**Product**
A radio-controlled, tracked hybrid slope mower (engine and battery), with satellite guidance.

**Who needs it**
- Contractors, councils and fruit growers who mow banks and orchards too steep for a rider. They buy or hire through equipment dealers.

**What it must do**
- Cut 900 mm wide.
- Set the cutting height from the remote, from 25 to 130 mm or wider.
- Climb, descend, cross and hold on 40 degree slopes.
- Reach 4.5 km/h, also up that slope.
- Know its position, and its heading while standing still.
- Mow for three hours on one fill.

**Limits**
- At most 1,600 mm long, 1,500 mm wide and 900 mm high with antennas, for trailers and low branches.
- At most 420 kg fuelled, for a light trailer.

**Interfaces**
- Electrical system: 48 V, 2.5 kW continuous, to suit dealers' chargers and test gear.
- Survey antennas up to 160 mm across, with 5/8-11 thread and TNC socket.

**Safety and environment**
- One stop control on the machine cuts every drive and sets the brakes.
- Blades stop within 6 s.
- Blade guarding to ISO 5395.
- Outdoor use in wet grass, dust and rain; control electronics to IP54.

**Volume and cost**
- 300 a year.
- Works cost at most 7,500 euros, and at most 20,000 euros of tooling for the whole product.

**Who makes it**
- We are a maker of small outdoor machines with our own machining, sheet metal, welding, coating and assembly shops. Regional suppliers offer castings, forgings, mouldings, extrusions, pressings, rubber goods and electronics.

## Design

**What 40 degrees asks**

The slope sets nearly everything. I allow 380 kg fuelled. Up 40 degrees, gravity pulls with 380 x 9.81 x 0.643 = 2.4 kN. A nine-tooth sprocket for a 72 mm track pitch has a pitch radius of 103 mm, so each side needs about 123 N m to hold. I add 14 N m for track losses, which makes 137 N m to climb.

A 7.2 N m, 3,300 rpm motor through a 25:1 reducer at 85% efficiency gives 153 N m. The sprocket turns at 132 rpm and moves 648 mm a turn, which is 5.1 km/h. A 7 N m spring-applied brake on the motor's tail holds 7 x 25 = 175 N m. The reducer is rated at 300 N m against a peak of 255, and its own output bearings carry the sprocket.

Climbing takes 2 x 137 x 13.8 = 3.8 kW at the sprockets, or about 4.5 kW before motor losses. Even an alternator that gives the full 2.5 kW can't carry that alone, so a 48 V, 20 Ah pack makes up the difference. Charging stops at 80%, which leaves room for the energy of a descent.

To keep the machine on its tracks, I put the last road roller close under the raised sprocket, 470 mm behind the origin. I estimate the fuelled centre of mass at 91 mm behind it and 302 mm up, with the deck raised. It then tips backward at atan(379/302) = 51 degrees. Forward it has 58 degrees, and sideways 63, measured to the middle of the track.

**The engine rides on the deck**

I first consider an engine on the frame. Its drive to the blades would have to follow more than 100 mm of deck travel. A belt this short would run far out of line, and a sliding shaft with joints adds cost. An electric cutter loses too: at 2,040 rpm the engine offers 9.2 kW, if it holds its 43 N m there, against an electrical system of 2.5 kW. So the vertical-shaft engine stands on the deck and turns the cutter through a clutch on its own crankshaft. The price is that the lift must raise about 1.1 kN.

A deck hinged at one end would tilt by about 8 degrees over 133 mm of lift, so I lift it level. Four bell cranks carry it on short hangers, and two 20 mm guide posts keep it in place. With the deck up, the load acts at about 197 mm on the cranks and the tie rods drive them at about 106 mm. The two actuators then give 1.1 x 197 / 106 = 2.0 kN, or 1.0 kN each, against a rating of 3 kN. Their screws lock themselves. A tube ties the rear cranks together. The engine's cylinder stands in the way of one at the front, so the controller watches both actuators and stops them if they differ by 3 mm.

**Blades, and what keeps them in**

A single 900 mm rotor needs no spindles or belts, which serves the price. A 760 mm straight blade lies above a carrier with two swinging blades. At 3,000 rpm the tips would run at π x 0.9 x 50 = 141 m/s, above the 96.5 m/s of ANSI B71. A stone thrown that fast can maim, so the engine is governed to at most 2,040 rpm, which gives π x 0.9 x 34 = 96 m/s. Each swinging blade weighs 0.40 kg, with its centre 370 mm out, so it pulls 0.40 x 0.370 x 214² = 6.8 kN. Beside its pin hole 161 mm² remain, which gives 42 MPa. Blades and carrier are laser-cut from 450 HB wear steel, and the pins are turned from 42CrMo4.

The clutch's brake gives 24 N m. With 0.36 kg m² turning, the blades stop in 0.36 x 214 / 24 = 3.2 s.

The deck is 4.76 mm plate with rolled walls that end 9.5 mm below the blades. Grass enters at the front, under a steel lip behind a rubber skirt. The skirt hangs only 14 mm below the lip and at least 16 mm outside the blade tips, so its flaps can't fold into them. A belt with pulleys of 140 and 80 mm turns the alternator at 3,570 rpm and 5 N m.

**Frame and running gear for 300 a year**

The tooling limit rules out pressed or cast frame members. The frame is welded from sawn 50.8 x 2.1 mm square tube and laser-cut S235 plate; the drive plates are 9.5 mm S355. The track frames are pairs of 4.76 mm plates, 76 mm apart, bolted to the main frame through spacers, so a damaged side can be replaced.

The road rollers and idlers are a different case: 3,000 rollers a year. Turned from bar, each 110 mm roller would start as 4.8 kg and end at about 1.9 kg. Sand casting in iron needs only a cheap pattern, and leaves turning for the tread, faces and bearing seats. The carrier rollers are few and lightly loaded, so I turn them from acetal.

The front idler slides in 60 mm slots against tension screws. Run back, it leaves about 65 mm of slack, and the guide horns need 53 to pass over it.

**Fuel, electronics and leads**

The tank is folded from 1.5 mm sheet and welded to 2.7 mm ends: 557 x 215 x 85 mm inside, about 10 litres. Below a third full, a side slope bares the middle of its floor, so a sump hangs there and holds about five minutes' work.

The control box is folded from 1.9 mm sheet, with a gasket all round its cover and filters on its fans. Batteries, motor drivers and controller sit inside. The charge regulator sheds its heat on the deck, in the open air. Two antennas 840 mm apart give heading at standstill. The stop button's loop feeds the contactor, the track brakes and all relays, so opening it cuts the tracks, engine, blades and lift and sets the brakes. The lift has a relay of its own on the controller board, as bridges fed straight from the converter would run on after a stop. They draw at most 2 x 4.8 = 9.6 A, and the relay carries 16.

Leads to the motors, lift and deck leave through glands in the box's floor, where rain can't stand; the deck's hang in slack loops. The antennas' leads pass through grommets in the box's top. On the deck, the alternator's lead crosses under the torque tube and clears it by 17 mm with the deck up.

**Putting it together**

The welded frame gets its track plates first. The through bolts stand out like pegs, and spacers, wheels and outer plates slide on. Then come the geared motors and sprockets. The frame is lowered over the finished deck by its four lifting eyes. Guide posts, cranks, hangers and tie rods follow, then the tracks, tank, actuators, box and name panel. For service, the belt guard comes off over the clutch once the blades are unbolted, and the box's cover unscrews and comes off to the rear.

**Check against the brief**

- Cut width: met, 900 mm. Cutting height: met, 20 to 153 mm at the end switches, against 25 to 130.
- 40 degrees: torque, brakes and tipping angles meet it by calculation. Grip, turning across the slope and engine lubrication are to be tested. Grip takes a friction of tan 40 = 0.84; if wet grass gives less, the tracks need spikes. The engine's maker must also state the tilt it allows.
- Speed: met by calculation, 5.1 km/h against 4.5, with 153 N m available on the climb against 137. With just 1.7 kW from the alternator, an unbroken climb at that speed drains the pack in less than 17 minutes.
- Position and heading: provided for by two antennas; accuracy to be tested.
- Three hours: 10 litres last about four at an assumed 2.4 litres an hour; to be tested. Whether the pack's charge lasts as long isn't shown: it has to be worked out for the mix of climbs and descents.
- Size: met, about 1,435 x 1,350 x 805 mm against 1,600 x 1,500 x 900.
- Mass: the pieces add up to about 374 kg, or 381 fuelled. That meets 420 kg, and I size for the heavier figure.
- 48 V and 2.5 kW: not met, as the alternator is rated at 2.5 kW at 5,250 rpm. At 3,570 rpm the same torque gives about 2.5 x 3,570 / 5,250 = 1.7 kW, if the voltage still reaches 48 V, and its rectifier takes a share. Alternator and regulator must be sized for 2.5 kW at the regulator's output, which costs some weight and belt load; the continuous output is to be tested. Antenna interface: met, with 5/8-11 studs, 160 mm antennas and TNC leads.
- Stop control: met by the circuit for tracks, engine, blades and lift; that it also cuts the lift is to be tested. Blade stop: met by calculation, 3.2 s against 6.
- Use in wet grass, dust and rain, IP54 and ISO 5395 guarding: to be tested.
- Works cost and tooling: not costed; parts and tools must be priced against 7,500 and 20,000 euros before release. Stock tube, flat plate, sand castings and the single rotor serve them.

The main weakness is the alternator. It must give its power at 140 / 80 x 2,040 = 3,570 rpm, as an engine pulley big enough to turn it at 5,250 would hit the clutch's stop. For 2.5 kW that takes 2,500 / 374 = 6.7 N m before losses, so the belt must be checked for the higher pull. Cutting power and engine cooling at 2,040 rpm have to be tested. The antennas are also the highest point, exposed to branches. On a long side slope with little fuel, the sump gives only those five minutes before the mower must turn. Against low branches the antennas need a guard, which isn't in the model yet.

The model that follows still has the alternator for 5,250 rpm. The size and winding of one for 3,570 rpm, its regulator and its belt have to be worked out, and until then they hold up the mower's release.

design.py (build123d, millimetres) builds the pieces and their assembly, and ends with product, the parts list, where each made piece names the folder of its shop programs. Part 1 of 4:

FILE: design.py
"""Tracked hybrid slope mower, 900 mm cut. x runs across, y to the rear, z up."""
import functools
import math

from build123d import *


# Sheet and plate gauges
T16, T14, T12, T11, T10, T3_16, T1_4, T5_16, T3_8, T1_2, T5_8 = 1.52, 1.9, 2.66, 3.04, 3.42, 4.76, 6.35, 7.94, 9.53, 12.7, 15.88
CLEAR = {3: 3.4, 4: 4.5, 5: 5.5, 6: 6.6, 8: 9, 10: 11, 12: 13.5, 16: 17.5}  # clearance holes
PITCH = {3: 0.5, 4: 0.7, 5: 0.8, 6: 1, 8: 1.25, 10: 1.5, 12: 1.75, 16: 2}
SIDES = (-1, 1)

# Rubber tracks, 180 x 72 x 42
TRACK_X, TRACK_W, LINK, LINKS = 585, 180, 72, 42
TRACK_IN, TRACK_BACK, TRACK_OUT = 14, 9, 26  # from the cords to the running face, the back and the lug tips
HORN_X, HORN_W, HORN_H = 26, 12, 20
TEETH, TOOTH_H = 9, 16
SPROCKET_R = TEETH * LINK / (2 * math.pi)
SPROCKET_AT = (560, 238)
IDLER_D, ROLLER_D, CARRIER_D, TREAD_W = 156, 110, 100, 36
FRONT_IDLER_AT = (-604, 244)
GROUND_END = 470  # the last roller stands close under the sprocket, so that the mower tips backward only beyond 51 degrees
ROLLER_LINKS = (12, 9.5, 6, 2.5, 0)  # ahead of the last roller; half links apart, so that they don't all drop between the track's cores at once
ROLLERS_AT = [(GROUND_END - links * LINK, ROLLER_D / 2 + TRACK_IN + TRACK_OUT) for links in ROLLER_LINKS]
CARRIER_Y, CARRIER_W, CARRIER_GAP = -40, 28, 8

# Track frames
PLATE_GAP, HUB_W, SPACER_D = 76, 64, 19
AXLE_HOLE = 12.5  # the axles are sleeves on M12 through bolts
INNER_X = TRACK_X - PLATE_GAP / 2 - T3_16  # face of the inner plate that seats on the frame
OUTER_X = TRACK_X + PLATE_GAP / 2 + T3_16
MOUNT_X = INNER_X - T3_8  # inner face of foot and drive plates
SLOT_AHEAD, SLOT_BACK = 25, 35  # tension travel; run back, the track has 65 of slack, and its horns need 53 to pass over the idler
BLOCK, LUG_BACK, LUG_W, LUG_H, TENSION_OUT, TENSION_L = 36, 56, 30, 24, 12, 90
BEARINGS = {"Roller": (20, 47, 14), "Idler": (25, 52, 15), "Carrier": (15, 32, 9)}  # 6204, 6205, 6002
AXLE_GRIP, IRON_GRIP, ACETAL_GRIP = 0.01, 0.02, 0.08  # interference of the bearings on the carriers' axles (k5) and in their wheels (N7 in iron)
AXLE_PLAY = 0.01  # rollers and idlers turn their outer rings, so the inner rings slide on their axles (g6)

# Main frame
TUBE, TUBE_WALL, TUBE_R = 50.8, 2.1, 4.2
RAIL_X, RAIL_Z, FRONT_Y, REAR_Y = 398, 425, -640, 440
RAIL_TOP, RAIL_LOW = RAIL_Z + TUBE / 2, RAIL_Z - TUBE / 2
NOSE_X, NOSE_ANGLE = 320, 30
CORNER_L = (RAIL_X - NOSE_X) / math.sin(math.radians(NOSE_ANGLE))
CORNER_Y = FRONT_Y + CORNER_L * math.cos(math.radians(NOSE_ANGLE))
LEG_Y, LEG_ANGLE, FOOT_Z, FOOT_X = -475, 20, 170, 432
LEG_L = (RAIL_LOW - FOOT_Z - TUBE / 2) / math.cos(math.radians(LEG_ANGLE))
FOOT_BOLTS = [(LEG_Y - 44, FOOT_Z - 8), (LEG_Y + 44, FOOT_Z - 20), (LEG_Y + 44, FOOT_Z + 20)]  # the idler runs back over the first
DRIVE_BOLTS = [(y, z) for y in (290, 375) for z in (218, 262)]
POST_TOP = 636
EYES_AT = [(s * x, y) for s in SIDES for x, y in ((220, FRONT_Y), (315, REAR_Y))]  # the rear slings rise beside the tank
BOSS_D, EYE_BOSS_H = 25.4, 20

# Bumper and name panel
BUMPER_D, BUMPER_WALL, BUMPER_BEND = 41.275, 2.1, 120
BUMPER_X, BUMPER_Y, BUMPER_Z, BUMPER_END = 595, -725, 424, -535
PANEL_W, PANEL_H, PANEL_LEAN, PANEL_NOTCH = 584, 131, 40, 26
PANEL_LANDS, PANEL_LAND_PITCH, PANEL_LAND_W = 5, 136, 16  # its lower edge is relieved between them
STAY_X = PANEL_W / 2 - T12 - T1_4
PANEL_BOLTS = [(-684, 467), (-653, 476)]

# Deck and cutter; as drawn it cuts at 45
DECK_Y, DECK_Z, DECK_R, DECK_LOW = -125, 180, 470, 36  # walls and skirt end 9.5 below the blades and 3 below the heads of their pins (ISO 5395)
CUT_HEIGHT, CUT_RANGE, CUT_WIDTH = 45, (20, 150), 900
DECK_UNDER = DECK_Z - T3_16
SKIRT_T, SKIRT_STEP, SKIRT_BOLTS, SKIRT_BOLT_Z, SKIRT_LOW = 6, 9, 15, 156, DECK_LOW
SKIRT_COLLAR = (9, 5)  # the bolts' collars seat on the wall and squeeze the rubber by a sixth
SKIRT_ANGLES = [SKIRT_STEP * (k - SKIRT_BOLTS // 2) for k in range(SKIRT_BOLTS)]
MOUTH_ANGLE, MOUTH_Z = 60, 50  # the grass comes in at the front, under a lip that backs the skirt and keeps its flaps out of the blades
CUTTER_BOLT = (11.11, 50.8)  # 7/16-20 UNF x 2 inch
ENGINE_PCD, ENGINE_BOSS, CRANK_D, CRANK_KEY, CRANK_SHOULDER, CRANK_END = 254, 100, 25.4, 6.35, 15, 80
PULLEY_BIG, PULLEY_SMALL, PULLEY_H, BELT_Z = 140, 80, 30, 148  # pitch diameters
BELT_W, BELT_H, BELT_TOP = 13, 8, 3.3  # section A
VEE_BIG, VEE_SMALL = 38, 34  # groove angles to ISO 4183
ALT_C, ALT_ANGLE, ALT_PCD, ALT_ARM, ALT_SHAFT = 290.7, 47, 100, 128, 19
ALT_TRAVEL = (-19, 25)  # inward to fit the belt, outward to take it up (RMA IP-20)
ALT_SWING = [math.degrees(math.asin(travel / ALT_ARM)) for travel in ALT_TRAVEL]
GUARD_W, GUARD_ENDS, GUARD_H, GUARD_LIP = 180, (-100, 382), 62, 24
GUARD_BOLTS = [(u, s * (GUARD_W / 2 + 14)) for u in (-80, 172) for s in SIDES]
BLADE_W, SWING_R, STRAIGHT_L, EDGE_L, BEVEL, LAND = 70, 300, 760, 105, 30, 0.8
BLADE_PLAY, BLADE_PIN_D, BLADE_PIN_HOLE, CUTTER_PCD = 1, 22, 16.5, 84
CARRIER_Z = CUT_HEIGHT + T1_4 + BLADE_PLAY
CLUTCH_Z = CARRIER_Z + T3_8 + T1_4  # the face of its blade flange
CLUTCH_H = DECK_Z - CRANK_SHOULDER - PULLEY_H - CLUTCH_Z
CLUTCH_D, CLUTCH_SPIGOT, CLUTCH_SEAT = 146, (50, 14), 6  # the cutter bolt seats this far above the flange's face
CLUTCH_STOP_AT, CLUTCH_STOP, CLUTCH_LEAD_AT = (100, 0), (12.6, 57), (160, 35)  # both lie inside the belt's loop, so that the belt drops off freely
CLUTCH_TAB_HOLE = 16.2  # the stop stands loose in it, so that it puts no side load on the field's bearing
REGULATOR_AT = (-70, 170)  # on the deck, in the open air behind the engine

# Lift linkage
CRANKS_Y, UPPER_ARM, UPPER_LEAN, LOWER_ARM, LOWER_LEAN = (-285, 195), 115, 10, 180, 48
UPPER = (UPPER_ARM * math.sin(math.radians(UPPER_LEAN)), UPPER_ARM * math.cos(math.radians(UPPER_LEAN)))
LOWER = (LOWER_ARM * math.sin(math.radians(LOWER_LEAN)), -LOWER_ARM * math.cos(math.radians(LOWER_LEAN)))
SHAFT_D, SLEEVE_D, SLEEVE_L, BUSH_D, BUSH_FLANGE = 20, 31.7, 64, 23, 1.5  # the sleeves hold the cranks so far out that the hangers' pins and nuts pass the rails
SLEEVE_HOLE, END_PLAY = 32, 0.6
CRANK_X = RAIL_X + SLEEVE_L / 2 + BUSH_FLANGE + END_PLAY  # the cranks' inner face
COLLAR_X = RAIL_X - SLEEVE_L / 2 - BUSH_FLANGE - END_PLAY
COLLAR_L, CROSS_BOLT, CROSS_HOLE = 36, 18, 8.2
PIN_D, PIN_BUSH_D, LINK_PIN_L = 12, 14, 12
LINK_GAP = (LINK_PIN_L - T3_8 + 1) / 2  # from a pin's seat to the plate that turns on it, with the bush's flange between them
HANGER_BOSS, BOSS_HOLE, BOSS_BORE_L = (22.2, 26), 22.5, 8
TIE, TIE_WALL, TIE_R, TIE_EYE_D, TIE_EYE_HOLE, TIE_EYE_L = 25.4, 2.1, 3, 18.9, 19, 32.5
TIE_X, TIE_Z = CRANK_X - LINK_GAP - TIE_EYE_L / 2, RAIL_Z + UPPER[1]
HANGER_BACK, HANGER_Z = 125, DECK_Z + 30  # the deck's pins, behind each pivot
HANGER_L = math.hypot(LOWER[0] - HANGER_BACK, RAIL_Z + LOWER[1] - HANGER_Z)
ANGLE, ANGLE_T, DECK_RAIL_ENDS = 50.8, T3_16, (-290, 345)
DECK_RAIL_X = CRANK_X + T3_8
DECK_RAIL_BOLTS = [(DECK_RAIL_X - 30, y) for y in (-265, -60, 15)]
ACT_Z, ACT_REAR, ACT_FRONT, ACT_PIN, ACT_EYE_W = 592, 395, 40, 10.2, 22
ACT_CLOSED, ACT_STROKE = 330, 90  # the end switches open at cutting heights of 20 and 153
ACT_FORK = TIE + 2 * T1_4
GUIDE_X, GUIDE_Y, GUIDE_LOW, GUIDE_L, CAP_H = 318, -50, 394, 110, 14
GUIDE_HOLE, CAP_GAP = 12, 4  # each rod is lined up in its sleeve before its bolt is tightened; the caps stop the deck below the end switches' range
GUIDE_FOOT, GUIDE_FLOOR = (76, 38), 6  # diameter and height, and its floor under the rod
GUIDE_REACH = RAIL_X - TUBE / 2 - GUIDE_X
GUIDE_ARM_L = GUIDE_REACH + 28
GUIDE_TOP = GUIDE_LOW + GUIDE_L + BUSH_FLANGE + CUT_HEIGHT - CUT_RANGE[0] + CAP_GAP

# Track drives
RATIO, REDUCER_L, MOTOR_L, MOTOR_SIZE, MOTOR_PCD, MOTOR_SHAFT = 25, 160, 190, 130, 145, 22
SPIGOT_D, REDUCER_PCD, OUTPUT_D, OUTPUT_SHOULDER = 90, 115, 30, 15
SPROCKET_HUB_D, SPROCKET_HUB_L, SPROCKET_PCD = 55, 54, 76
SPROCKET_SEAT = TRACK_X - T5_8 / 2 - MOUNT_X - OUTPUT_SHOULDER
HUB_WASHER, PULLEY_WASHER = (46, T5_16), (30, T5_16)  # end washers: diameter, thickness
BRAKE_D, BRAKE_L, BRAKE_PCD, BRAKE_BORE, BRAKE_COVER_PCD = 103, 42.8, 90, 14, 144

# Control box
BOX_X, BOX_FRONT, BOX_LOW, BOX_TOP = 478, REAR_Y + TUBE / 2, 385, 650
SLOPE_TOP, SLOPE_FOOT, BOX_REAR, BOX_LIP = (525, BOX_TOP), (615, 478), 665, 32
SLOPE = (Vector(*SLOPE_FOOT) - Vector(*SLOPE_TOP)).normalized()
BOX_IN, SEAL_GAP, SEAL_T, COVER_SCREW = BOX_X - T14, 1.5, 2.2, 23  # the cover seats on the heads of its rivet nuts and squeezes the foam by a third
COVER_XS = [k * 220 for k in range(-2, 3)]
LIP_SCREW_Z, SEAL_W = BOX_LOW - 14, 32
BOX_BOLTS = [(s * 350, 466) for s in SIDES]  # the box stands on two rests and has these bolts to itself
PLATE_BOLTS = [(x, z) for x, _ in BOX_BOLTS for z in (495, 595)]  # through board plate and wall
REST_X, REST_END = 220, 580
VENT_AT, SOCKET_AT, FAN_HOLES, PANEL_HOLE = (522, 520), (500, 592), 50, 22.3
FILTER_T, VENT_D = 6, 55  # the filter's grid guards the opening
STOP_AT, RADIO_AT, MODEM_AT, RADIO_HOLES = (0, 115), (-200, 115), (200, 115), 76  # across, and down the cover's slope
GLANDS = {(s, lead): (s * x, y) for s in SIDES for lead, x, y in (("lift", 380, 493), ("deck", 380, 538), ("pair", 380, 583), ("phases", 435, 538), ("sensors", 435, 583))}
TWIN_GLANDS, TWIN_LEADS = [(-1, "pair"), (1, "pair"), (1, "deck")], 7  # two leads each: the starter's, the clutch's with the regulator's bus, the regulator's output
GLANDS_AT = list(GLANDS.values())
ANTENNA_X, ANTENNA_Y, STALK_H, ANTENNA_D = 420, 503, 90, 160
GROMMETS_AT, GROMMET_HOLE = [(-428, 481), (460, 503)], 10
PACK, STARTER_BATTERY, BATTERY_Y = (470, 181, 77), (167, 181, 77), 565  # the standard 18 Ah block lies on its side
BATTERIES_L = PACK[0] + STARTER_BATTERY[0]
STRAP_W, STRAP_FOOT, STRAP_LIP, STRAP_TAB = 28, 32, 22, 50
STRAP_Y = 40  # from the batteries' middle, well inside the starter battery's terminals
STRAP_BOLT_X = BATTERIES_L / 2 + 22
FUSES_AT = [(405, 630), (-405, 630)]  # of the traction pack and of the starter battery
PLATE_Y, PLATE_Z, PLATE_SIZE = BOX_FRONT + T14 + T3_16, 557, (890, 154)  # board plate
BOARD, BOARD_HOLES, STANDOFF = (160, 110), (150, 100), 10
# Sealed units: their places (x, z) on the board plate, if they sit there, then width, height and depth of the case
UNITS = {"Motor driver": ([(-255, PLATE_Z), (255, PLATE_Z)], 140, 104, 45), "Satellite receiver": ([(-132, PLATE_Z)], 70, 90, 28),
         "Converter": ([(132, PLATE_Z)], 70, 90, 34), "Charge regulator": ([], 180, 110, 55),
         "Contactor": ([(405, 524)], 56, 50, 60), "Converter fuse": ([(350, 545)], 24, 40, 22), "Start fuse": ([(-405, 545)], 24, 40, 22), "Main fuse": ([], 70, 24, 25)}
# Their keyed sockets, seen from the rear: on the face (across, up, diameter) or on the top (across, diameter)
SOCKET_RISE, TOP_SOCKET_OUT = 8, 18
FACE_SOCKETS = {"Motor driver": {"plus": (-50, -41, 13), "minus": (-25, -41, 13), "phases": (15, -41, 18), "sensors": (50, -41, 12)},
                "Converter": {"in": (-15, 34, 12), "minus": (-15, -34, 12), "out": (15, -34, 12)}, "Contactor": {"left": (12, -12, 13), "right": (12, 10, 13), "coil": (-15, 12, 8)},
                "Charge regulator": {"alternator": (70, -44, 16), "bus": (70, 44, 12), "plus": (45, 44, 13), "minus": (20, 44, 13)},
                **dict.fromkeys(("Converter fuse", "Start fuse"), {"in": (0, 12, 9), "out": (0, -12, 9)})}
FUSE_LEAD_Z = 14  # a main fuse's leads leave its holder at the ends
TOP_SOCKETS = {"Motor driver": {"bus": (0, 10)}, "Satellite receiver": {"left": (-24, 8), "bus": (-10, 10), "link": (10, 8), "right": (24, 8)}, "Contactor": {"in": (12, 13)}}
BOARD_PLUGS = {"supply": (-63, -44), "left lift": (-30, -44), "right lift": (-1, -44), "clutch": (24, -44), "engine": (52, -44), "left fan": (-64, 46), "contactor": (-53, 46), "left driver": (-37, 46),
               "stop": (-20, 46), "radio": (-5, 46), "navigation": (10, 46), "pack": (26, 46), "right driver": (44, 46), "right fan": (62, 46), "regulator": (-66, 34)}

# Fuel tank, 10 litres
TANK_X, TANK_FRONT, TANK_REAR, TANK_LOW, TANK_TOP = 278.5, 245, 463, 567, 655
TANK_BOLTS = [(y, 548) for y in (310, 390)]
TANK_PLAY = 0.25  # on each side, so that its coated ears go over the coated brackets
FILLER_AT, NECK_D, NECK_H, OUTLET_AT, OUTLET_H = (215, 330), 42, 32, (0, (TANK_FRONT + TANK_REAR) / 2), 14
SUMP_D, SUMP_WALL, SUMP_H = 76.2, 1.5, 70
OUTLET_Z = TANK_LOW - SUMP_H - T16

LOW = (Align.CENTER, Align.CENTER, Align.MIN)
HIGH = (Align.CENTER, Align.CENTER, Align.MAX)


def polar(radius, degrees):
    return radius * math.cos(math.radians(degrees)), radius * math.sin(math.radians(degrees))


def ring_of(diameter, count, start=0):
    return [polar(diameter / 2, start + k * 360 / count) for k in range(count)]


def grid(width, height):
    return [(a * width / 2, b * height / 2) for a in SIDES for b in SIDES]


def on_deck(along, aside):
    """A point of the deck, measured along the belt drive and to its left."""
    point = Vector(along, aside).rotate(Axis.Z, ALT_ANGLE)
    return point.X, point.Y


def cut_holes(spots, diameter):
    """Round holes in the sketch that is being drawn."""
    with Locations(*spots):
        Circle(diameter / 2, mode=Mode.SUBTRACT)


def half_section(*points):
    """Half the section of a turned piece, as (radius, z), to revolve about Z."""
    with BuildSketch(Plane.XZ) as half:
        Polygon(*points, align=None)
    return half.sketch


def rounded(points, radius):
    """A plate's outline with all corners rounded."""
    with BuildSketch() as outline:
        Polygon(*points, align=None)
        fillet(outline.vertices(), radius)
    return outline.sketch


def wrap(circles):
    """Tangent runs round circles (x, y, r) taken anticlockwise: for each, the angles at which the band meets and leaves it."""
    leave = [math.degrees(math.atan2(b[1] - a[1], b[0] - a[0]) - math.acos((a[2] - b[2]) / math.dist(a[:2], b[:2]))) for a, b in zip(circles, circles[1:] + circles[:1])]
    return [(leave[k - 1], leave[k - 1] + (leave[k] - leave[k - 1]) % 360) for k in range(len(circles))]


def band_round(circles, offset=0):
    """The outline of a taut band round circles."""
    with BuildSketch() as outline:
        with BuildLine():
            arcs = [CenterArc((x, y), r + offset, meet, leave - meet) for (x, y, r), (meet, leave) in zip(circles, wrap(circles))]
            for arc, following in zip(arcs, arcs[1:] + arcs[:1]):
                Line(arc @ 1, following @ 0)
        make_face()
    return outline.sketch


def beside(points, distance):
    """A polyline moved to its left."""
    points = [Vector(*p) for p in points]
    normals = [Vector(0, 0, 1).cross(b - a).normalized() for a, b in zip(points, points[1:])]
    return [p + (m + n) * (distance / (1 + m.dot(n))) for p, m, n in zip(points, normals[:1] + normals, normals + normals[-1:])]


def folded(points, thickness, radius):
    """The section of a bent sheet: one face runs through points, the metal lies to their left."""
    face, back = beside(points, 0), beside(points, thickness)
    with BuildSketch() as section:
        Polygon(*face, *reversed(back), align=None)
        for k in range(1, len(face) - 1):
            to_left = (face[k] - face[k - 1]).cross(face[k + 1] - face[k]).Z > 0
            for corner, inside in ((face[k], not to_left), (back[k], to_left)):
                fillet(section.vertices().sort_by_distance(corner)[0], radius if inside else radius + thickness)
    return section.sketch


def square_tube(length, start=0, end=0, size=TUBE, wall=TUBE_WALL, radius=TUBE_R):
    """Square tube along X from 0; start and end are the mitres, in the XY plane."""
    first, last = (size * math.tan(math.radians(a)) for a in (start, end))
    with BuildPart() as tube:
        with BuildSketch(Plane.YZ.offset(-size)):
            RectangleRounded(size, size, radius)
            RectangleRounded(size - 2 * wall, size - 2 * wall, radius - wall, mode=Mode.SUBTRACT)
        extrude(amount=length + 2 * size)
        with BuildSketch():
            Polygon((-first, -size), (length - last, -size), (length + last, size), (first, size), align=None)
        extrude(amount=size, both=True, mode=Mode.INTERSECT)
    return tube.part


TRACK_PATH = [(*SPROCKET_AT, SPROCKET_R), (*FRONT_IDLER_AT, IDLER_D / 2 + TRACK_IN), (*ROLLERS_AT[0], ROLLER_D / 2 + TRACK_IN), (*ROLLERS_AT[-1], ROLLER_D / 2 + TRACK_IN)]
TOP_RUN = polar(1, wrap(TRACK_PATH)[0][1])  # the way that the top run faces
CARRIER_AT = (CARRIER_Y, SPROCKET_AT[1] + (SPROCKET_R - TRACK_IN - CARRIER_D / 2 - (CARRIER_Y - SPROCKET_AT[0]) * TOP_RUN[0]) / TOP_RUN[1])
PANEL_FACE = polar(1, 180 - PANEL_LEAN)
PANEL_PLANE = Plane((0, BUMPER_Y + PANEL_FACE[0] * BUMPER_D / 2, BUMPER_Z + PANEL_FACE[1] * BUMPER_D / 2), x_dir=(1, 0, 0), z_dir=(0, *PANEL_FACE))
COVER_PLANE = Plane((0, *SLOPE_TOP), x_dir=(1, 0, 0), z_dir=(0, -SLOPE.Y, SLOPE.X))  # x across, y down the slope


# ---------------------------------------------------------------- Main frame, MIG welded

def make_side_rail():
    with BuildPart() as rail:
        add(square_tube(REAR_Y - CORNER_Y, NOSE_ANGLE / 2, -45))
        with BuildSketch(Plane.XZ):
            with Locations(*[(y - CORNER_Y, 0) for y in CRANKS_Y]):
                Circle(SLEEVE_HOLE / 2)  # takes a pivot sleeve
        extrude(amount=TUBE, both=True, mode=Mode.SUBTRACT)
    return rail.part


def make_corner_rail():
    return square_tube(CORNER_L, (90 - NOSE_ANGLE) / 2, -NOSE_ANGLE / 2)


def make_front_rail():
    return square_tube(2 * NOSE_X, (90 - NOSE_ANGLE) / 2, (NOSE_ANGLE - 90) / 2)


def make_rear_rail():
    return square_tube(2 * RAIL_X, 45, -45)


def make_leg():
    return square_tube(LEG_L, LEG_ANGLE, LEG_ANGLE)


def make_foot():
    return square_tube(MOUNT_X - FOOT_X)


def make_cross_tube():
    return square_tube(2 * MOUNT_X)


def make_post():
    return square_tube(POST_TOP - RAIL_TOP)


def make_guide_arm():
    with BuildPart() as arm:
        add(square_tube(GUIDE_ARM_L))
        with Locations((GUIDE_REACH, 0)):
            Cylinder(SLEEVE_HOLE / 2, 2 * TUBE, mode=Mode.SUBTRACT)  # takes the guide sleeve
    return arm.part


def make_foot_plate():
    with BuildPart() as plate:
        with BuildSketch():
            with Locations((LEG_Y, FOOT_Z)):
                RectangleRounded(120, 72, 12)
            cut_holes(FOOT_BOLTS, CLEAR[10])
        extrude(amount=T3_8)
    return plate.part


def make_drive_plate():
    with BuildPart() as plate:
        with BuildSketch():
            add(band_round([(*SPROCKET_AT, 82), (*DRIVE_BOLTS[1], 18), (*DRIVE_BOLTS[0], 18), (REAR_Y - 22, FOOT_Z - 22, 13)]))
            cut_holes(DRIVE_BOLTS, CLEAR[10])
            with Locations(SPROCKET_AT):
                Circle(SPIGOT_D / 2 + 0.2, mode=Mode.SUBTRACT)
                cut_holes(ring_of(REDUCER_PCD, 6), CLEAR[10])
            cut_holes([(REAR_Y - 8, 238)], 54)
        extrude(amount=T3_8)
    return plate.part


def sleeve(length):
    """A weld-in housing for two flanged bushes."""
    bore, outside = BUSH_D / 2, SLEEVE_D / 2
    with BuildPart() as housing:
        revolve(half_section((bore + 0.5, 0), (outside, 0), (outside, length - 0.5), (outside - 0.5, length), (bore + 0.5, length), (bore, length - 0.5), (bore, 0.5)), Axis.Z)
    return housing.part


def make_pivot_sleeve():
    return sleeve(SLEEVE_L)


def make_guide_sleeve():
    return sleeve(GUIDE_L)


def tapped_boss(diameter, height, thread):
    with BuildPart() as boss:
        Cylinder(diameter / 2, height, align=LOW)
        chamfer(boss.edges().group_by(Axis.Z)[-1], 0.5)
        Cylinder(thread / 2, height, align=LOW, mode=Mode.SUBTRACT)
    return boss.part


def make_eye_boss():
    return tapped_boss(BOSS_D, EYE_BOSS_H, 10)


def make_actuator_tab():
    root = REAR_Y - TUBE / 2
    with BuildPart() as tab:
        with BuildSketch():
            with Locations((ACT_REAR, ACT_Z)):
                Circle(13)
            Polygon((ACT_REAR, ACT_Z - 13), (root, ACT_Z - 24), (root, ACT_Z + 24), (ACT_REAR, ACT_Z + 13), align=None)
            cut_holes([(ACT_REAR, ACT_Z)], ACT_PIN)
        extrude(amount=T1_4)
    return tab.part


def make_box_bracket():
    spots = [(x, z) for x, z in BOX_BOLTS + PLATE_BOLTS if x > 0]
    with BuildPart() as bracket:
        with BuildSketch():
            with Locations((RAIL_X - TUBE / 2, RAIL_TOP + 1)):
                RectangleRounded(40, spots[-1][1] + 15 - RAIL_TOP, 3, align=(Align.MAX, Align.MIN))
            cut_holes(spots, 8)
        extrude(amount=T3_8)
    return bracket.part


def make_box_rest():
    """Welded under the rear rail; the control box stands on it."""
    front, step = REAR_Y - 21, BOX_FRONT - 4
    with BuildPart() as rest:
        with BuildSketch():
            add(rounded([(front, RAIL_LOW), (front, BOX_LOW - 10), (step, BOX_LOW - 30), (REST_END, BOX_LOW - 12), (REST_END, BOX_LOW), (step, BOX_LOW), (step, RAIL_LOW)], 3))
        extrude(amount=T1_4)
    return rest.part


def make_tank_bracket():
    front, rear = TANK_BOLTS[0][0] - 22, BOX_FRONT - 8
    with BuildPart() as bracket:
        with BuildSketch():
            add(rounded([(front, TANK_LOW), (front, TANK_LOW - 34), (REAR_Y - 22, RAIL_TOP), (rear, RAIL_TOP), (rear, TANK_LOW)], 3))
            cut_holes(TANK_BOLTS, 6)
            cut_holes([(REAR_Y - 26, 512)], 54)
        extrude(amount=T1_4)
    return bracket.part


def make_bumper_stay():
    face, nose, low, high = FRONT_Y - TUBE / 2, BUMPER_Y + 13, BUMPER_Z - 20, 505
    with BuildPart() as stay:
        with BuildSketch():
            Polygon((nose, low), (face, low), (face, RAIL_TOP), (FRONT_Y + 4, RAIL_TOP), (FRONT_Y - 10, high), (face - 10, high), (nose, BUMPER_Z + 26), align=None)
            cut_holes([(BUMPER_Y, BUMPER_Z)], BUMPER_D + 0.04)
            cut_holes(PANEL_BOLTS, 6)
        extrude(amount=T1_4)
    return stay.part


def make_bumper():
    with BuildPart() as bumper:
        with BuildLine() as path:
            FilletPolyline((-BUMPER_X, BUMPER_END), (-BUMPER_X, BUMPER_Y), (BUMPER_X, BUMPER_Y), (BUMPER_X, BUMPER_END), radius=BUMPER_BEND)
        with BuildSketch(Plane((-BUMPER_X, BUMPER_END, 0), z_dir=(0, -1, 0))):
            Circle(BUMPER_D / 2)
            Circle(BUMPER_D / 2 - BUMPER_WALL, mode=Mode.SUBTRACT)
        sweep(path=path.wire())
    return bumper.part


def make_name_panel():
    """The face lies on XY with y up its slope; both cheeks fold back."""
    half, bend = PANEL_W / 2, 2 * T12
    side_view = lambda y, z: tuple(PANEL_PLANE.to_local_coords(Vector(0, y, z)))[1:]
    with BuildPart() as panel:
        with BuildSketch(Plane.XZ):
            add(folded([(half, -120), (half, T12), (-half, T12), (-half, -120)], T12, T12))
        extrude(amount=-PANEL_H)
        with BuildSketch(Plane.YZ):
            Polygon((PANEL_NOTCH, T12), (PANEL_NOTCH, -bend), side_view(-706, RAIL_TOP + 3), side_view(FRONT_Y + 8, RAIL_TOP + 3), (PANEL_H, -bend), (PANEL_H, T12), align=None)
            cut_holes([side_view(*spot) for spot in PANEL_BOLTS], CLEAR[6])
        extrude(amount=half, both=True, mode=Mode.INTERSECT)
        with BuildSketch():  # the lower edge, which lies on the bumper
            Polygon((bend - half, PANEL_NOTCH), (bend - half, 6), (bend - half + 8, -3), (half - bend - 8, -3), (half - bend, 6), (half - bend, PANEL_NOTCH), align=None)
            with Locations((0, -3)), GridLocations(PANEL_LAND_PITCH, 0, PANEL_LANDS - 1, 1):
                Trapezoid(PANEL_LAND_PITCH - PANEL_LAND_W, 2.5, 30, align=(Align.CENTER, Align.MIN), mode=Mode.SUBTRACT)
        extrude(amount=T12)
    return panel.part


# ---------------------------------------------------------------- Track frames and running gear

def track_plate(tower):
    y, z = FRONT_IDLER_AT
    top, low = 190, 62
    carrier = [(CARRIER_Y + 55, top), (CARRIER_Y + 22, CARRIER_AT[1] + 22), (CARRIER_Y - 22, CARRIER_AT[1] + 22), (CARRIER_Y - 55, top)] if tower else []
    with BuildPart() as plate:
        with BuildSketch():
            add(rounded([(y - 55, z + 36), (y - 55, z - 39), (ROLLERS_AT[0][0] - 16, low), (GROUND_END + 28, low), (GROUND_END + 28, 122), (408, 200), (408, 284), (262, 284), (190, top), *carrier, (-380, top), (-490, z + 36)], 18))
            cut_holes(FOOT_BOLTS + DRIVE_BOLTS, CLEAR[10])
            cut_holes(ROLLERS_AT, AXLE_HOLE)
            with Locations((y + (SLOT_BACK - SLOT_AHEAD) / 2, z)):
                SlotCenterToCenter(SLOT_AHEAD + SLOT_BACK, CLEAR[12], mode=Mode.SUBTRACT)
            if tower:
                cut_holes([CARRIER_AT], CLEAR[8])
            else:  # cuttings fall out between the rollers
                for (front, _), (rear, _) in zip(ROLLERS_AT, ROLLERS_AT[1:]):
                    with Locations(((front + rear) / 2, (top + low) / 2)):
                        SlotOverall(rear - front - 60, 64, mode=Mode.SUBTRACT)
        extrude(amount=T3_16)
    return plate.part


def make_inner_track_plate():
    return track_plate(False)


def make_outer_track_plate():
    return track_plate(True)


def make_tension_lug():
    with BuildPart() as lug:
        with BuildSketch():
            with Locations((0, LUG_H / 2)):
                RectangleRounded(LUG_W, LUG_H, 2)
            cut_holes([(0, TENSION_OUT)], 10)
        extrude(amount=T1_2)
    return lug.part


def make_tension_block():
    with BuildPart() as block:
        with BuildSketch():
            RectangleRounded(BLOCK, BLOCK, 4)
            cut_holes([(0, 0)], CLEAR[12])
        extrude(amount=T5_8)
    return block.part


END_THREAD, PILOT_RUN = 24, 5  # depth of tapped ends, and how much deeper they are drilled
TAP_DRILL = {10: 8.5}


def blind_thread(d, depth):
    """A tapped hole that goes down from the places at hand into the piece that is being built."""
    pilot, floor = TAP_DRILL[d] / 2, -depth - PILOT_RUN
    with BuildPart(mode=Mode.PRIVATE) as hole:
        revolve(half_section((0, 0), (d / 2, 0), (d / 2, -depth), (pilot, -depth), (pilot, floor), (0, floor - pilot / math.tan(math.radians(59)))), Axis.Z)
    add(hole.part, mode=Mode.SUBTRACT)


def tap_ends(half, thread):
    """Both ends of the pin that is being built are tapped."""
    with Locations(Plane.XY.offset(half), Plane((0, 0, -half), z_dir=(0, 0, -1))):
        blind_thread(thread, END_THREAD)


def make_spacer():
    with BuildPart() as spacer:
        Cylinder(SPACER_D / 2, PLATE_GAP)
        Cylinder(CLEAR[10] / 2, PLATE_GAP, mode=Mode.SUBTRACT)
    return spacer.part


AXLE_BAR = {"Roller": 25.4, "Idler": 31.75}


def axle(kind):
    bore, _, width = BEARINGS[kind]
    shoulder = HUB_W / 2 - width
    with BuildPart() as pin:
        Cylinder((bore - AXLE_PLAY) / 2, PLATE_GAP)
        chamfer(pin.edges().filter_by(GeomType.CIRCLE), 0.8)
        Cylinder(AXLE_BAR[kind] / 2, 2 * shoulder)
        Cylinder(AXLE_HOLE / 2, PLATE_GAP, mode=Mode.SUBTRACT)
    return pin.part


def make_roller_axle():
    return axle("Roller")


def make_idler_axle():
    return axle("Idler")


def grass_collar(kind):
    """Its nose lies against the inner ring, its flange shields the seal."""
    bore, outside, _ = BEARINGS[kind]
    length = (PLATE_GAP - HUB_W) / 2 - 0.2
    with BuildPart() as collar:
        Cylinder(outside / 2 - 1.5, length - 1.5, align=LOW)
        Cylinder(bore / 2 + 3, length, align=LOW)
        Cylinder(bore / 2 + 0.1, length, align=LOW, mode=Mode.SUBTRACT)
    return collar.part


def make_roller_collar():
    return grass_collar("Roller")


def make_idler_collar():
    return grass_collar("Idler")


HUB_WALL, SEAT_STEP, RIM_T, WEB_T, WHEEL_DRAFT = 7, 3, 8, 9, 4


def wheel_section(kind, diameter, stock=0):
    """Half the section of a cast wheel without its bore, with stock on the faces that are turned."""
    hub, tread, slope = BEARINGS[kind][1] / 2 + HUB_WALL, diameter / 2, math.tan(math.radians(WHEEL_DRAFT))
    half, rim, web = HUB_W / 2 + stock, TREAD_W / 2 + stock, WEB_T / 2
    roots = [(hub + (HUB_W / 2 - web) * slope, web), (tread - RIM_T - (TREAD_W / 2 - web) * slope, web)]
    upper = [(0, half), (hub - stock * slope, half), *roots, (tread - RIM_T + stock * slope, rim), (tread + stock, rim)]
    with BuildSketch() as section:
        Polygon(*upper, *([(tread + stock + rim * slope / 2, 0)] if stock else []), *[(r, -z) for r, z in reversed(upper)], align=None)
        fillet(section.vertices().filter_by_position(Axis.Y, -web, web).filter_by_position(Axis.X, hub, tread), 4)
    return Plane.XZ * section.sketch


def wheel(kind, diameter):
    """An iron wheel; its tread runs between the track's guide horns."""
    _, outside, width = BEARINGS[kind]
    seat, half = (outside - IRON_GRIP) / 2, HUB_W / 2
    bore = [(0, half), (seat + 0.8, half), (seat, half - 0.8), (seat, half - width), (seat - SEAT_STEP, half - width)]
    with BuildPart() as body:
        revolve(wheel_section(kind, diameter), Axis.Z)
        chamfer(body.edges().filter_by(GeomType.CIRCLE).filter_by(lambda edge: edge.radius > diameter / 2 - 1), 1)
        revolve(half_section(*bore, *[(r, -z) for r, z in reversed(bore)]), Axis.Z, mode=Mode.SUBTRACT)
    return body.part


def make_road_roller():
    return wheel("Roller", ROLLER_D)


def make_idler():
    return wheel("Idler", IDLER_D)


def make_carrier_roller():
    """Its web is shut in between the two bearings, so that it stays on when heat loosens their fit."""
    _, outside, width = BEARINGS["Carrier"]
    with BuildPart() as roller:
        Cylinder(CARRIER_D / 2, CARRIER_W)
        chamfer(roller.edges().filter_by(GeomType.CIRCLE), 2)
        Cylinder(outside / 2 - 2.5, CARRIER_W, mode=Mode.SUBTRACT)
        with Locations(*[(0, 0, s * (CARRIER_W - width) / 2) for s in SIDES]):
            Cylinder((outside - ACETAL_GRIP) / 2, width, mode=Mode.SUBTRACT)
    return roller.part


def make_carrier_axle():
    length = CARRIER_GAP + CARRIER_W + 0.2
    with BuildPart() as stub:
        Cylinder((BEARINGS["Carrier"][0] + AXLE_GRIP) / 2, length, align=LOW)
        chamfer(stub.edges().group_by(Axis.Z)[-1], 0.5)
        Cylinder(BOSS_D / 2, CARRIER_GAP - 2, align=LOW)
        Cylinder(9.5, CARRIER_GAP, align=LOW)
        Cylinder(4, length, align=LOW, mode=Mode.SUBTRACT)
    return stub.part


def make_sprocket():
    root = SPROCKET_R - TRACK_IN
    with BuildPart() as sprocket:
        with BuildSketch() as outline:
            Circle(root)
            with PolarLocations(0, TEETH):
                Polygon((root - 4, -18), (root + TOOTH_H, -8), (root + TOOTH_H, 8), (root - 4, 18), align=None)
            fillet(outline.vertices(), 4)
            cut_holes([(0, 0)], SPROCKET_HUB_D + 0.4)
            cut_holes(ring_of(SPROCKET_PCD, 5), CLEAR[10])
            cut_holes(ring_of(130, 5, 36), 22)
        extrude(amount=T5_8)
    return sprocket.part


SPROCKET_FLANGE, OUTPUT_KEYWAY = (100, 14), (8, OUTPUT_D / 2 + 3.3)


def keyed_bore(diameter, keyway, length):
    """A bore with its keyway toward +x, through the piece that is being built."""
    width, reach = keyway
    Cylinder(diameter / 2, length, align=LOW, mode=Mode.SUBTRACT)
    Box(reach, width, length, align=(Align.MIN, Align.CENTER, Align.MIN), mode=Mode.SUBTRACT)
    Cone(diameter / 2 + 0.6, diameter / 2, 0.6, align=LOW, mode=Mode.SUBTRACT)
    with Locations((0, 0, length)):
        Cone(diameter / 2, diameter / 2 + 0.6, 0.6, align=HIGH, mode=Mode.SUBTRACT)


def make_sprocket_hub():
    with BuildPart() as hub:
        Cylinder(SPROCKET_HUB_D / 2, SPROCKET_HUB_L, align=LOW)
        chamfer(hub.edges().filter_by(GeomType.CIRCLE), 1)
        with BuildSketch(Plane.XY.offset(SPROCKET_SEAT)):
            Circle(SPROCKET_FLANGE[0] / 2)
            cut_holes(ring_of(SPROCKET_PCD, 5), 10)
        extrude(amount=-SPROCKET_FLANGE[1])
        keyed_bore(OUTPUT_D, OUTPUT_KEYWAY, SPROCKET_HUB_L)  # DIN 6885, 8 x 7
    return hub.part


def end_washer(diameter, thickness, bolt):
    """Thick enough to bridge a hub's bore under its bolt."""
    with BuildPart() as washer:
        with BuildSketch():
            Circle(diameter / 2)
            cut_holes([(0, 0)], CLEAR[bolt])
        extrude(amount=thickness)
    return washer.part


def make_hub_washer():
    return end_washer(*HUB_WASHER, 12)


def make_pulley_washer():
    return end_washer(*PULLEY_WASHER, 8)


# ---------------------------------------------------------------- Lift linkage; cranks and tie rods are MIG welded

CRANK_SPIGOT = 18


def make_bell_crank():
    with BuildPart() as crank:
        with BuildSketch():
            add(band_round([(0, 0, 30), (*UPPER, 16)]))
            add(band_round([(0, 0, 30), (*LOWER, 16)]))
            cut_holes([(0, 0)], CRANK_SPIGOT + 0.3)
            cut_holes([UPPER], PIN_BUSH_D)  # takes the bush of the tie rod's pin
            cut_holes([LOWER], 10)
        extrude(amount=T3_8)
    return crank.part


CRANK_SHAFT_L = CRANK_X - COLLAR_X + COLLAR_L - 2


def make_crank_shaft():
    """The shoulder lies on z = 0; the spigot above it is welded into the crank."""
    with BuildPart() as shaft:
        Cylinder(SHAFT_D / 2 - 0.04, CRANK_SHAFT_L, align=HIGH)
        Cylinder(CRANK_SPIGOT / 2, T3_8 + 6, align=LOW)
        chamfer(shaft.edges().group_by(Axis.Z)[0] + shaft.edges().group_by(Axis.Z)[-1], 1)
        with Locations((0, 0, COLLAR_X - CROSS_BOLT - CRANK_X)):
            Cylinder(CROSS_HOLE / 2, SHAFT_D + 2, rotation=(90, 0, 0), mode=Mode.SUBTRACT)
    return shaft.part


TORQUE_TUBE = (28.575, 4.2)  # with its crank shafts it carries under 90 N m, at the 3 mm by which the actuators may differ


def shaft_tube(length, holes):
    with BuildPart() as tube:
        Cylinder(TORQUE_TUBE[0] / 2, length, align=LOW)
        Cylinder(TORQUE_TUBE[0] / 2 - TORQUE_TUBE[1], length, align=LOW, mode=Mode.SUBTRACT)
        with Locations(*[(0, 0, z) for z in holes]):
            Cylinder(CROSS_HOLE / 2, 2 * TORQUE_TUBE[0], rotation=(90, 0, 0), mode=Mode.SUBTRACT)
    return tube.part


def make_torque_tube():
    return shaft_tube(2 * COLLAR_X, (CROSS_BOLT, 2 * COLLAR_X - CROSS_BOLT))


def make_shaft_collar():
    return shaft_tube(COLLAR_L, (CROSS_BOLT,))


TIE_SPAN, TIE_END = CRANKS_Y[1] - CRANKS_Y[0], 18


def make_tie_rod():
    with BuildPart() as rod:
        add(square_tube(TIE_SPAN + 2 * TIE_END, size=TIE, wall=TIE_WALL, radius=TIE_R))
        with Locations((TIE_END, 0), (TIE_END + TIE_SPAN, 0)):
            Cylinder(TIE_EYE_HOLE / 2, 2 * TIE, mode=Mode.SUBTRACT)
    return rod.part


def make_tie_rod_eye():
    """Tapped through, so that one tie rod serves either side; the pin's shoulder seats on its end, close to the crank."""
    with BuildPart() as eye:
        Cylinder(TIE_EYE_D / 2, TIE_EYE_L)
        Cylinder(5, TIE_EYE_L, mode=Mode.SUBTRACT)
    return eye.part


def make_tie_rod_cheek():
    with BuildPart() as cheek:
        with BuildSketch():
            add(band_round([(0, ACT_Z - TIE_Z, 15), (-32, -3, 4), (32, -3, 4)]))
            cut_holes([(0, ACT_Z - TIE_Z)], ACT_PIN)
        extrude(amount=T1_4)
    return cheek.part


def make_hanger():
    with BuildPart() as hanger:
        with BuildSketch():
            with Locations((HANGER_L / 2, 0)):
                SlotCenterToCenter(HANGER_L, 30)
            cut_holes([(0, 0), (HANGER_L, 0)], PIN_BUSH_D)
        extrude(amount=T3_8)
    return hanger.part


ACT_PIN_GRIP, CIRCLIP_GROOVE = ACT_FORK + 0.6, (9.6, 1.1)  # for a DIN 471 ring, 10 x 1


def make_actuator_pin():
    """The head seats on z = 0."""
    (floor, width), end = CIRCLIP_GROOVE, -ACT_PIN_GRIP - 4
    with BuildPart() as pin:
        revolve(half_section((0, end), (4.2, end), (5, end + 0.8), (5, 0), (7.5, 0), (7.5, 3), (6.5, 4), (0, 4)), Axis.Z)
        add(Pos(0, 0, -ACT_PIN_GRIP - width) * ring(floor, 12, width), mode=Mode.SUBTRACT)
    return pin.part


def make_guide_foot():
    """A socket with a wide sole, which spreads a push on the deck from the guide rod into the plate."""
    (sole, height), bore, hole = GUIDE_FOOT, SHAFT_D / 2 + 0.02, CLEAR[10] / 2
    with BuildPart() as foot:
        revolve(half_section((hole, 0), (sole / 2, 0), (sole / 2, 8), (20, 14), (17, height), (bore + 0.5, height), (bore, height - 0.5), (bore, GUIDE_FLOOR), (hole, GUIDE_FLOOR)), Axis.Z)
    return foot.part


def make_hanger_boss():
    """Welded into a deck rail with its face on z = 0; the pin's shoulder stands in its bore."""
    (diameter, length), bore = HANGER_BOSS, PIN_D / 2 + 0.01
    with BuildPart() as boss:
        revolve(half_section((5, -length), (diameter / 2, -length), (diameter / 2, 0), (bore + 0.5, 0), (bore, -0.5), (bore, -BOSS_BORE_L), (5, -BOSS_BORE_L)), Axis.Z)
    return boss.part


def make_guide_cap():
    with BuildPart() as cap:
        Cylinder(17, CAP_H, align=LOW)
        chamfer(cap.edges().group_by(Axis.Z)[-1], 2)
        Cylinder(CLEAR[10] / 2, CAP_H, align=LOW, mode=Mode.SUBTRACT)
    return cap.part


# ---------------------------------------------------------------- Deck, MIG stitch welded, and cutter

ALT_PIVOT, ALT_LOCK, ALT_WINDOW = (ALT_C, -ALT_ARM), (ALT_C, ALT_ARM), 126


def make_deck_top():
    with BuildPart() as top:
        with BuildSketch():
            Circle(DECK_R + SKIRT_T)
            cut_holes([(0, 0)], ENGINE_BOSS + 1)
            cut_holes(ring_of(ENGINE_PCD, 4, 45), CLEAR[10])
            with Locations(on_deck(ALT_C + sum(ALT_TRAVEL) / 2, 0)):
                SlotCenterToCenter(ALT_TRAVEL[1] - ALT_TRAVEL[0], ALT_WINDOW, rotation=ALT_ANGLE, mode=Mode.SUBTRACT)
            cut_holes([on_deck(*CLUTCH_STOP_AT)], CLUTCH_STOP[0] + 0.3)
            cut_holes([on_deck(*CLUTCH_LEAD_AT)], GROMMET_HOLE)
            cut_holes([(REGULATOR_AT[0] + u, REGULATOR_AT[1] - DECK_Y + v) for u, v in unit_holes("Charge regulator")], CLEAR[4])
            cut_holes([on_deck(*ALT_PIVOT), on_deck(*ALT_LOCK)], CLEAR[10])
            cut_holes([on_deck(*spot) for spot in GUARD_BOLTS], CLINCH_HOLE)
            cut_holes([(s * x, y - DECK_Y) for s in SIDES for x, y in DECK_RAIL_BOLTS], CLEAR[10])
            cut_holes([(s * GUIDE_X, GUIDE_Y - DECK_Y) for s in SIDES], GUIDE_HOLE)
        extrude(amount=T3_16)
    return top.part


def curved_strip(radius, thickness, low, high, half_angle):
    """Part of an upright ring, centred on +x."""
    with BuildPart() as strip:
        with BuildSketch(Plane.XZ.rotated((0, 0, -half_angle))):
            with Locations((radius, low)):
                Rectangle(thickness, high - low, align=(Align.MIN, Align.MIN))
        revolve(axis=Axis.Z, revolution_arc=2 * half_angle)
    return strip.part


def radial(degrees, radius, z):
    return Plane((*polar(radius, degrees), z), x_dir=(0, 0, 1), z_dir=(*polar(1, degrees), 0)).location


def make_deck_wall():
    with BuildPart() as wall:
        add(curved_strip(DECK_R - T11, T11, DECK_LOW, DECK_UNDER, 90))
        add(curved_strip(DECK_R - 2 * T11, 3 * T11, 0, MOUTH_Z, MOUTH_ANGLE), mode=Mode.SUBTRACT)
        with Locations(*[radial(a, DECK_R, SKIRT_BOLT_Z) for a in SKIRT_ANGLES]):
            Cylinder(CLEAR[6] / 2, 4 * T10, mode=Mode.SUBTRACT)
    return wall.part


def make_rear_deck_wall():
    """Closed steel on the side where the operator stands."""
    return curved_strip(DECK_R - T10, T10, DECK_LOW, DECK_UNDER, 90)


def make_clutch_stop():
    """It hangs from the deck through the tab of the clutch's field and takes the brake's torque."""
    diameter, length = CLUTCH_STOP
    with BuildPart() as pin:
        Cylinder(diameter / 2, length, align=LOW)
        chamfer(pin.edges().group_by(Axis.Z)[0], 1)
    return pin.part


SLIT_W, SLIT_TOP, SKIRT_HOLE = 1, 132, SKIRT_COLLAR[0] + 0.5
SLIT_ANGLES = [a + SKIRT_STEP for a in SKIRT_ANGLES[:-1:2]]


def make_skirt():
    with BuildPart() as skirt:
        add(curved_strip(DECK_R, SKIRT_T, SKIRT_LOW, DECK_UNDER, SKIRT_STEP * SKIRT_BOLTS / 2))
        with Locations(*[radial(a, DECK_R, SKIRT_BOLT_Z) for a in SKIRT_ANGLES]):
            Cylinder(SKIRT_HOLE / 2, 4 * SKIRT_T, mode=Mode.SUBTRACT)
        with Locations(*[radial(a, DECK_R, SLIT_TOP) for a in SLIT_ANGLES]):
            Box(SLIT_TOP, SLIT_W, 4 * SKIRT_T, align=(Align.MAX, Align.CENTER, Align.CENTER), mode=Mode.SUBTRACT)
    return skirt.part


def deck_rail(s):
    """Steel angle along X with its corner on the axis: the foot points to +y, the web up."""
    with BuildPart() as rail:
        with BuildSketch(Plane.YZ.offset(min(s * y for y in DECK_RAIL_ENDS))):
            Polygon((0, 0), (ANGLE, 0), (ANGLE, ANGLE_T), (ANGLE_T, ANGLE_T), (ANGLE_T, ANGLE), (0, ANGLE), align=None)
        extrude(amount=DECK_RAIL_ENDS[1] - DECK_RAIL_ENDS[0])
        with Locations(*[(s * y, DECK_RAIL_X - x) for x, y in DECK_RAIL_BOLTS]):
            Cylinder(CLEAR[10] / 2, ANGLE_T, align=LOW, mode=Mode.SUBTRACT)
        with Locations(*[(s * (y + HANGER_BACK), 0, HANGER_Z - DECK_Z) for y in CRANKS_Y]):
            Cylinder(BOSS_HOLE / 2, 3 * ANGLE_T, rotation=(90, 0, 0), mode=Mode.SUBTRACT)
    return rail.part


def make_left_deck_rail():
    return deck_rail(1)


def make_right_deck_rail():
    return deck_rail(-1)

def make_belt_guard():
    (back, front), half, bend = GUARD_ENDS, GUARD_W / 2, 2 * T14
    with BuildPart() as guard:
        with BuildSketch(Plane.YZ.offset(back + bend + 2)):
            add(folded([(-half - GUARD_LIP, GUARD_H - T14), (-half, GUARD_H - T14), (-half, 0), (half, 0), (half, GUARD_H - T14), (half + GUARD_LIP, GUARD_H - T14)], T14, T14))
        extrude(amount=front - back - 2 * bend - 4)
        with BuildSketch(Plane.XZ):
            add(folded([(back, GUARD_H - 1), (back, 0), (front, 0), (front, GUARD_H - 1)], T14, T14))
        extrude(amount=half - bend - 2, both=True)
        Cylinder(CLUTCH_D / 2 + 2, 3 * T14, mode=Mode.SUBTRACT)  # it comes off over the clutch once the blades are unbolted
        with Locations(*[(u, v, GUARD_H) for u, v in GUARD_BOLTS]):
            Cylinder(CLEAR[6] / 2, 3 * T14, mode=Mode.SUBTRACT)
    return guard.part


ALT_SPIGOT = 70


def make_alternator_plate():
    """It covers the deck's window wherever it stands in its slot."""
    reach, cover, (first, last) = ALT_TRAVEL[1] - ALT_TRAVEL[0], ALT_WINDOW / 2 + 3, (90 + swing for swing in ALT_SWING)
    ends = [polar(2 * ALT_ARM + 1, angle) for angle in (first, last)]
    with BuildPart() as plate:
        with BuildSketch():
            add(band_round([(0, -ALT_ARM, 15), (reach, 0, cover), *[(x, y - ALT_ARM, 17) for x, y in ends], (-reach, 0, cover)]))
            cut_holes([(0, 0)], ALT_SPIGOT + 0.5)
            cut_holes(ring_of(ALT_PCD, 4, 45), CLEAR[8])
            cut_holes([(0, -ALT_ARM)], CLEAR[10])
            SlotArc(CenterArc((0, -ALT_ARM), 2 * ALT_ARM, first, last - first), CLEAR[10], mode=Mode.SUBTRACT)
        extrude(amount=T1_4)
    return plate.part


GROOVE_Z, GROOVE_DEPTH = BELT_Z - (DECK_Z - CRANK_SHOULDER - PULLEY_H), 12
CRANK_KEYWAY, ALT_KEYWAY = (CRANK_KEY, CRANK_D / 2 + 2.9), (6, ALT_SHAFT / 2 + 2.8)


def vee_half_width(angle, depth):
    return BELT_W / 2 - depth * math.tan(math.radians(angle / 2))


def pulley(pitch, angle, bore, keyway):
    """One groove for an A belt; the boss is uppermost."""
    rim, boss, top, floor = pitch / 2 + BELT_TOP, 22, GROOVE_Z + 10, vee_half_width(angle, GROOVE_DEPTH)
    with BuildPart() as body:
        revolve(half_section((0, 0), (boss, 0), (boss, GROOVE_Z - 10), (rim, GROOVE_Z - 10), (rim, GROOVE_Z - BELT_W / 2), (rim - GROOVE_DEPTH, GROOVE_Z - floor),
                             (rim - GROOVE_DEPTH, GROOVE_Z + floor), (rim, GROOVE_Z + BELT_W / 2), (rim, top), (boss, top), (boss, PULLEY_H), (0, PULLEY_H)), Axis.Z)
        keyed_bore(bore, keyway, PULLEY_H)
    return body.part


def make_engine_pulley():
    return pulley(PULLEY_BIG, VEE_BIG, CRANK_D, CRANK_KEYWAY)


def make_alternator_pulley():
    return pulley(PULLEY_SMALL, VEE_SMALL, ALT_SHAFT, ALT_KEYWAY)


CUTTER_FLANGE, CUTTER_BOLTS, CENTRE_HOLE = (112, 16), ring_of(CUTTER_PCD, 4, 45), CLUTCH_SPIGOT[0] + 0.02  # bored to suit the clutch's spigot


def make_blade_carrier():
    """It is balanced with its pins and the straight blade; the swing blades are paired by weight."""
    with BuildPart() as carrier:
        with BuildSketch():
            add(band_round([(SWING_R, 0, 28), (0, 0, 52)]))
            add(band_round([(-SWING_R, 0, 28), (0, 0, 52)]))
            Circle(CUTTER_FLANGE[0] / 2 + 2)
            cut_holes([(0, 0)], CENTRE_HOLE)
            cut_holes(CUTTER_BOLTS, CLEAR[10])
            cut_holes([(s * SWING_R, 0) for s in SIDES], BLADE_PIN_HOLE)
        extrude(amount=T3_8)
    return carrier.part


BEVEL_W = (T1_4 - LAND) / math.tan(math.radians(BEVEL))
EDGE_LINE = BLADE_W / 2 + LAND / math.tan(math.radians(BEVEL))  # where the bevel would meet the underside
EDGE_STEP = 12  # the edge stands this far ahead of the blade's shank, so that the wheel runs out


def grind_edge(tip, turn=0):
    """The bevel on the leading side of a blade that points to +x and turns clockwise."""
    with BuildSketch(Plane.YZ.offset(tip + 5), mode=Mode.PRIVATE) as wedge:
        Polygon((-BLADE_W / 2, LAND), (BEVEL_W - BLADE_W / 2, T1_4), (-BLADE_W / 2, T1_4), align=None)
    extrude(wedge.sketch.rotate(Axis.Z, turn), amount=-(EDGE_L + 30), mode=Mode.SUBTRACT)


def blade_end(root, tip):
    return [(root, EDGE_STEP - BLADE_W / 2), (tip - EDGE_L - EDGE_STEP, EDGE_STEP - BLADE_W / 2), (tip - EDGE_L, -BLADE_W / 2), (tip, -BLADE_W / 2), (tip - 10, BLADE_W / 2 - EDGE_STEP), (root, BLADE_W / 2 - EDGE_STEP)]


def make_straight_blade():
    with BuildPart() as blade:
        with BuildSketch():
            with PolarLocations(0, 2):
                Polygon(*blade_end(0, STRAIGHT_L / 2), align=None)
            Circle(CUTTER_FLANGE[0] / 2 + 2)
            cut_holes([(0, 0)], CENTRE_HOLE)
            cut_holes(CUTTER_BOLTS, CLEAR[10])
        extrude(amount=T1_4)
        for turn in (0, 180):
            grind_edge(STRAIGHT_L / 2, turn)
    return blade.part


SWING_L = CUT_WIDTH / 2 - SWING_R


def make_swing_blade():
    with BuildPart() as blade:
        with BuildSketch():
            Polygon(*blade_end(0, SWING_L), align=None)
            Circle(BLADE_W / 2 - EDGE_STEP + 1)
            cut_holes([(0, 0)], BLADE_PIN_D + 0.7)
        extrude(amount=T1_4)
        grind_edge(SWING_L)
    return blade.part


BLADE_PIN_HEAD, BLADE_PIN_FLATS, BLADE_PIN_THREAD = (38.1, 6), 32, 33


def make_blade_pin():
    """The shoulder seats under the carrier at z = 0; two flats on the head take a spanner."""
    shoulder = T1_4 + BLADE_PLAY
    with BuildPart() as pin:
        with Locations((0, 0, -shoulder)):
            Cylinder(BLADE_PIN_HEAD[0] / 2, BLADE_PIN_HEAD[1], align=HIGH)
        Box(50, BLADE_PIN_FLATS, 50, mode=Mode.INTERSECT)
        Cylinder(BLADE_PIN_D / 2, shoulder, align=HIGH)
        Cylinder(8, BLADE_PIN_THREAD, align=LOW)
        chamfer(pin.edges().group_by(Axis.Z)[-1], 1.5)
    return pin.part


# ---------------------------------------------------------------- Fuel tank, TIG welded

def make_tank_top():
    with BuildPart() as top:
        with BuildSketch(Plane.YZ):
            add(folded([(TANK_REAR, TANK_TOP), (TANK_FRONT, TANK_TOP), (TANK_FRONT, TANK_LOW + T16)], T16, 3))
        extrude(amount=TANK_X, both=True)
        with Locations((*FILLER_AT, TANK_TOP)):
            Cylinder(NECK_D / 2 - 4, 4 * T16, mode=Mode.SUBTRACT)
    return top.part


def make_tank_bottom():
    with BuildPart() as bottom:
        with BuildSketch(Plane.YZ):
            add(folded([(TANK_FRONT, TANK_LOW), (TANK_REAR, TANK_LOW), (TANK_REAR, TANK_TOP - T16)], T16, 3))
        extrude(amount=TANK_X, both=True)
        with Locations((*OUTLET_AT, TANK_LOW)):
            Cylinder(SUMP_D / 2 - 4, 4 * T16, mode=Mode.SUBTRACT)
    return bottom.part


def make_tank_end():
    (front, z), (rear, _) = TANK_BOLTS
    with BuildPart() as end:
        with BuildSketch():
            add(rounded([(TANK_FRONT, TANK_LOW), (front - 40, TANK_LOW), (front - 16, z - 16), (rear + 16, z - 16), (rear + 40, TANK_LOW), (TANK_REAR, TANK_LOW), (TANK_REAR, TANK_TOP), (TANK_FRONT, TANK_TOP)], 1.5))
            cut_holes(TANK_BOLTS, CLEAR[6])
        extrude(amount=T12)
    return end.part


NECK_THREAD = 14


def make_filler_neck():
    r, foot = NECK_D / 2, NECK_H - NECK_THREAD
    with BuildPart() as neck:
        revolve(half_section((r - 4, 0), (r + 1, 0), (r + 1, foot - 8), (r - 1.5, foot - 8), (r - 1.5, foot), (r, foot), (r, NECK_H - 1.5), (r - 1.5, NECK_H), (r - 4, NECK_H)), Axis.Z)
    return neck.part


def make_tank_sump():
    """Below a third of a tank, a side slope bares the tank's middle. The sump then holds 0.2 litres, five minutes' work, and fills again at each turn."""
    with BuildPart() as sump:
        Cylinder(SUMP_D / 2, SUMP_H, align=LOW)
        Cylinder(SUMP_D / 2 - SUMP_WALL, SUMP_H, align=LOW, mode=Mode.SUBTRACT)
    return sump.part


def make_sump_floor():
    with BuildPart() as floor:
        with BuildSketch():
            Circle(SUMP_D / 2)
            cut_holes([(0, 0)], 13)
        extrude(amount=T16)
    return floor.part


def make_tank_outlet():
    return tapped_boss(BOSS_D, OUTLET_H, 12)


# ---------------------------------------------------------------- Control box, TIG welded

COVER_PATH = [(BOX_REAR, BOX_LOW - BOX_LIP), (BOX_REAR, SLOPE_FOOT[1]), SLOPE_FOOT, SLOPE_TOP]
LIP_Y = BOX_REAR - T14 - SEAL_GAP  # outer face of the shell's lower lip
CLINCH_HOLE, RIVET_NUT_HOLE, RIVET_NUT_HEAD, FLANGE_L = 8.7, 9, 13, 40.5
STRAP_BOLTS = [(x, BATTERY_Y + y) for x, y in grid(2 * STRAP_BOLT_X, 2 * STRAP_Y)]


def on_cover(x, down, out=0):
    return COVER_PLANE.location * Pos(x, down, out)


def on_rear(x, y, z):
    return Plane((x, y, z), x_dir=(-1, 0, 0), z_dir=(0, 1, 0)).location
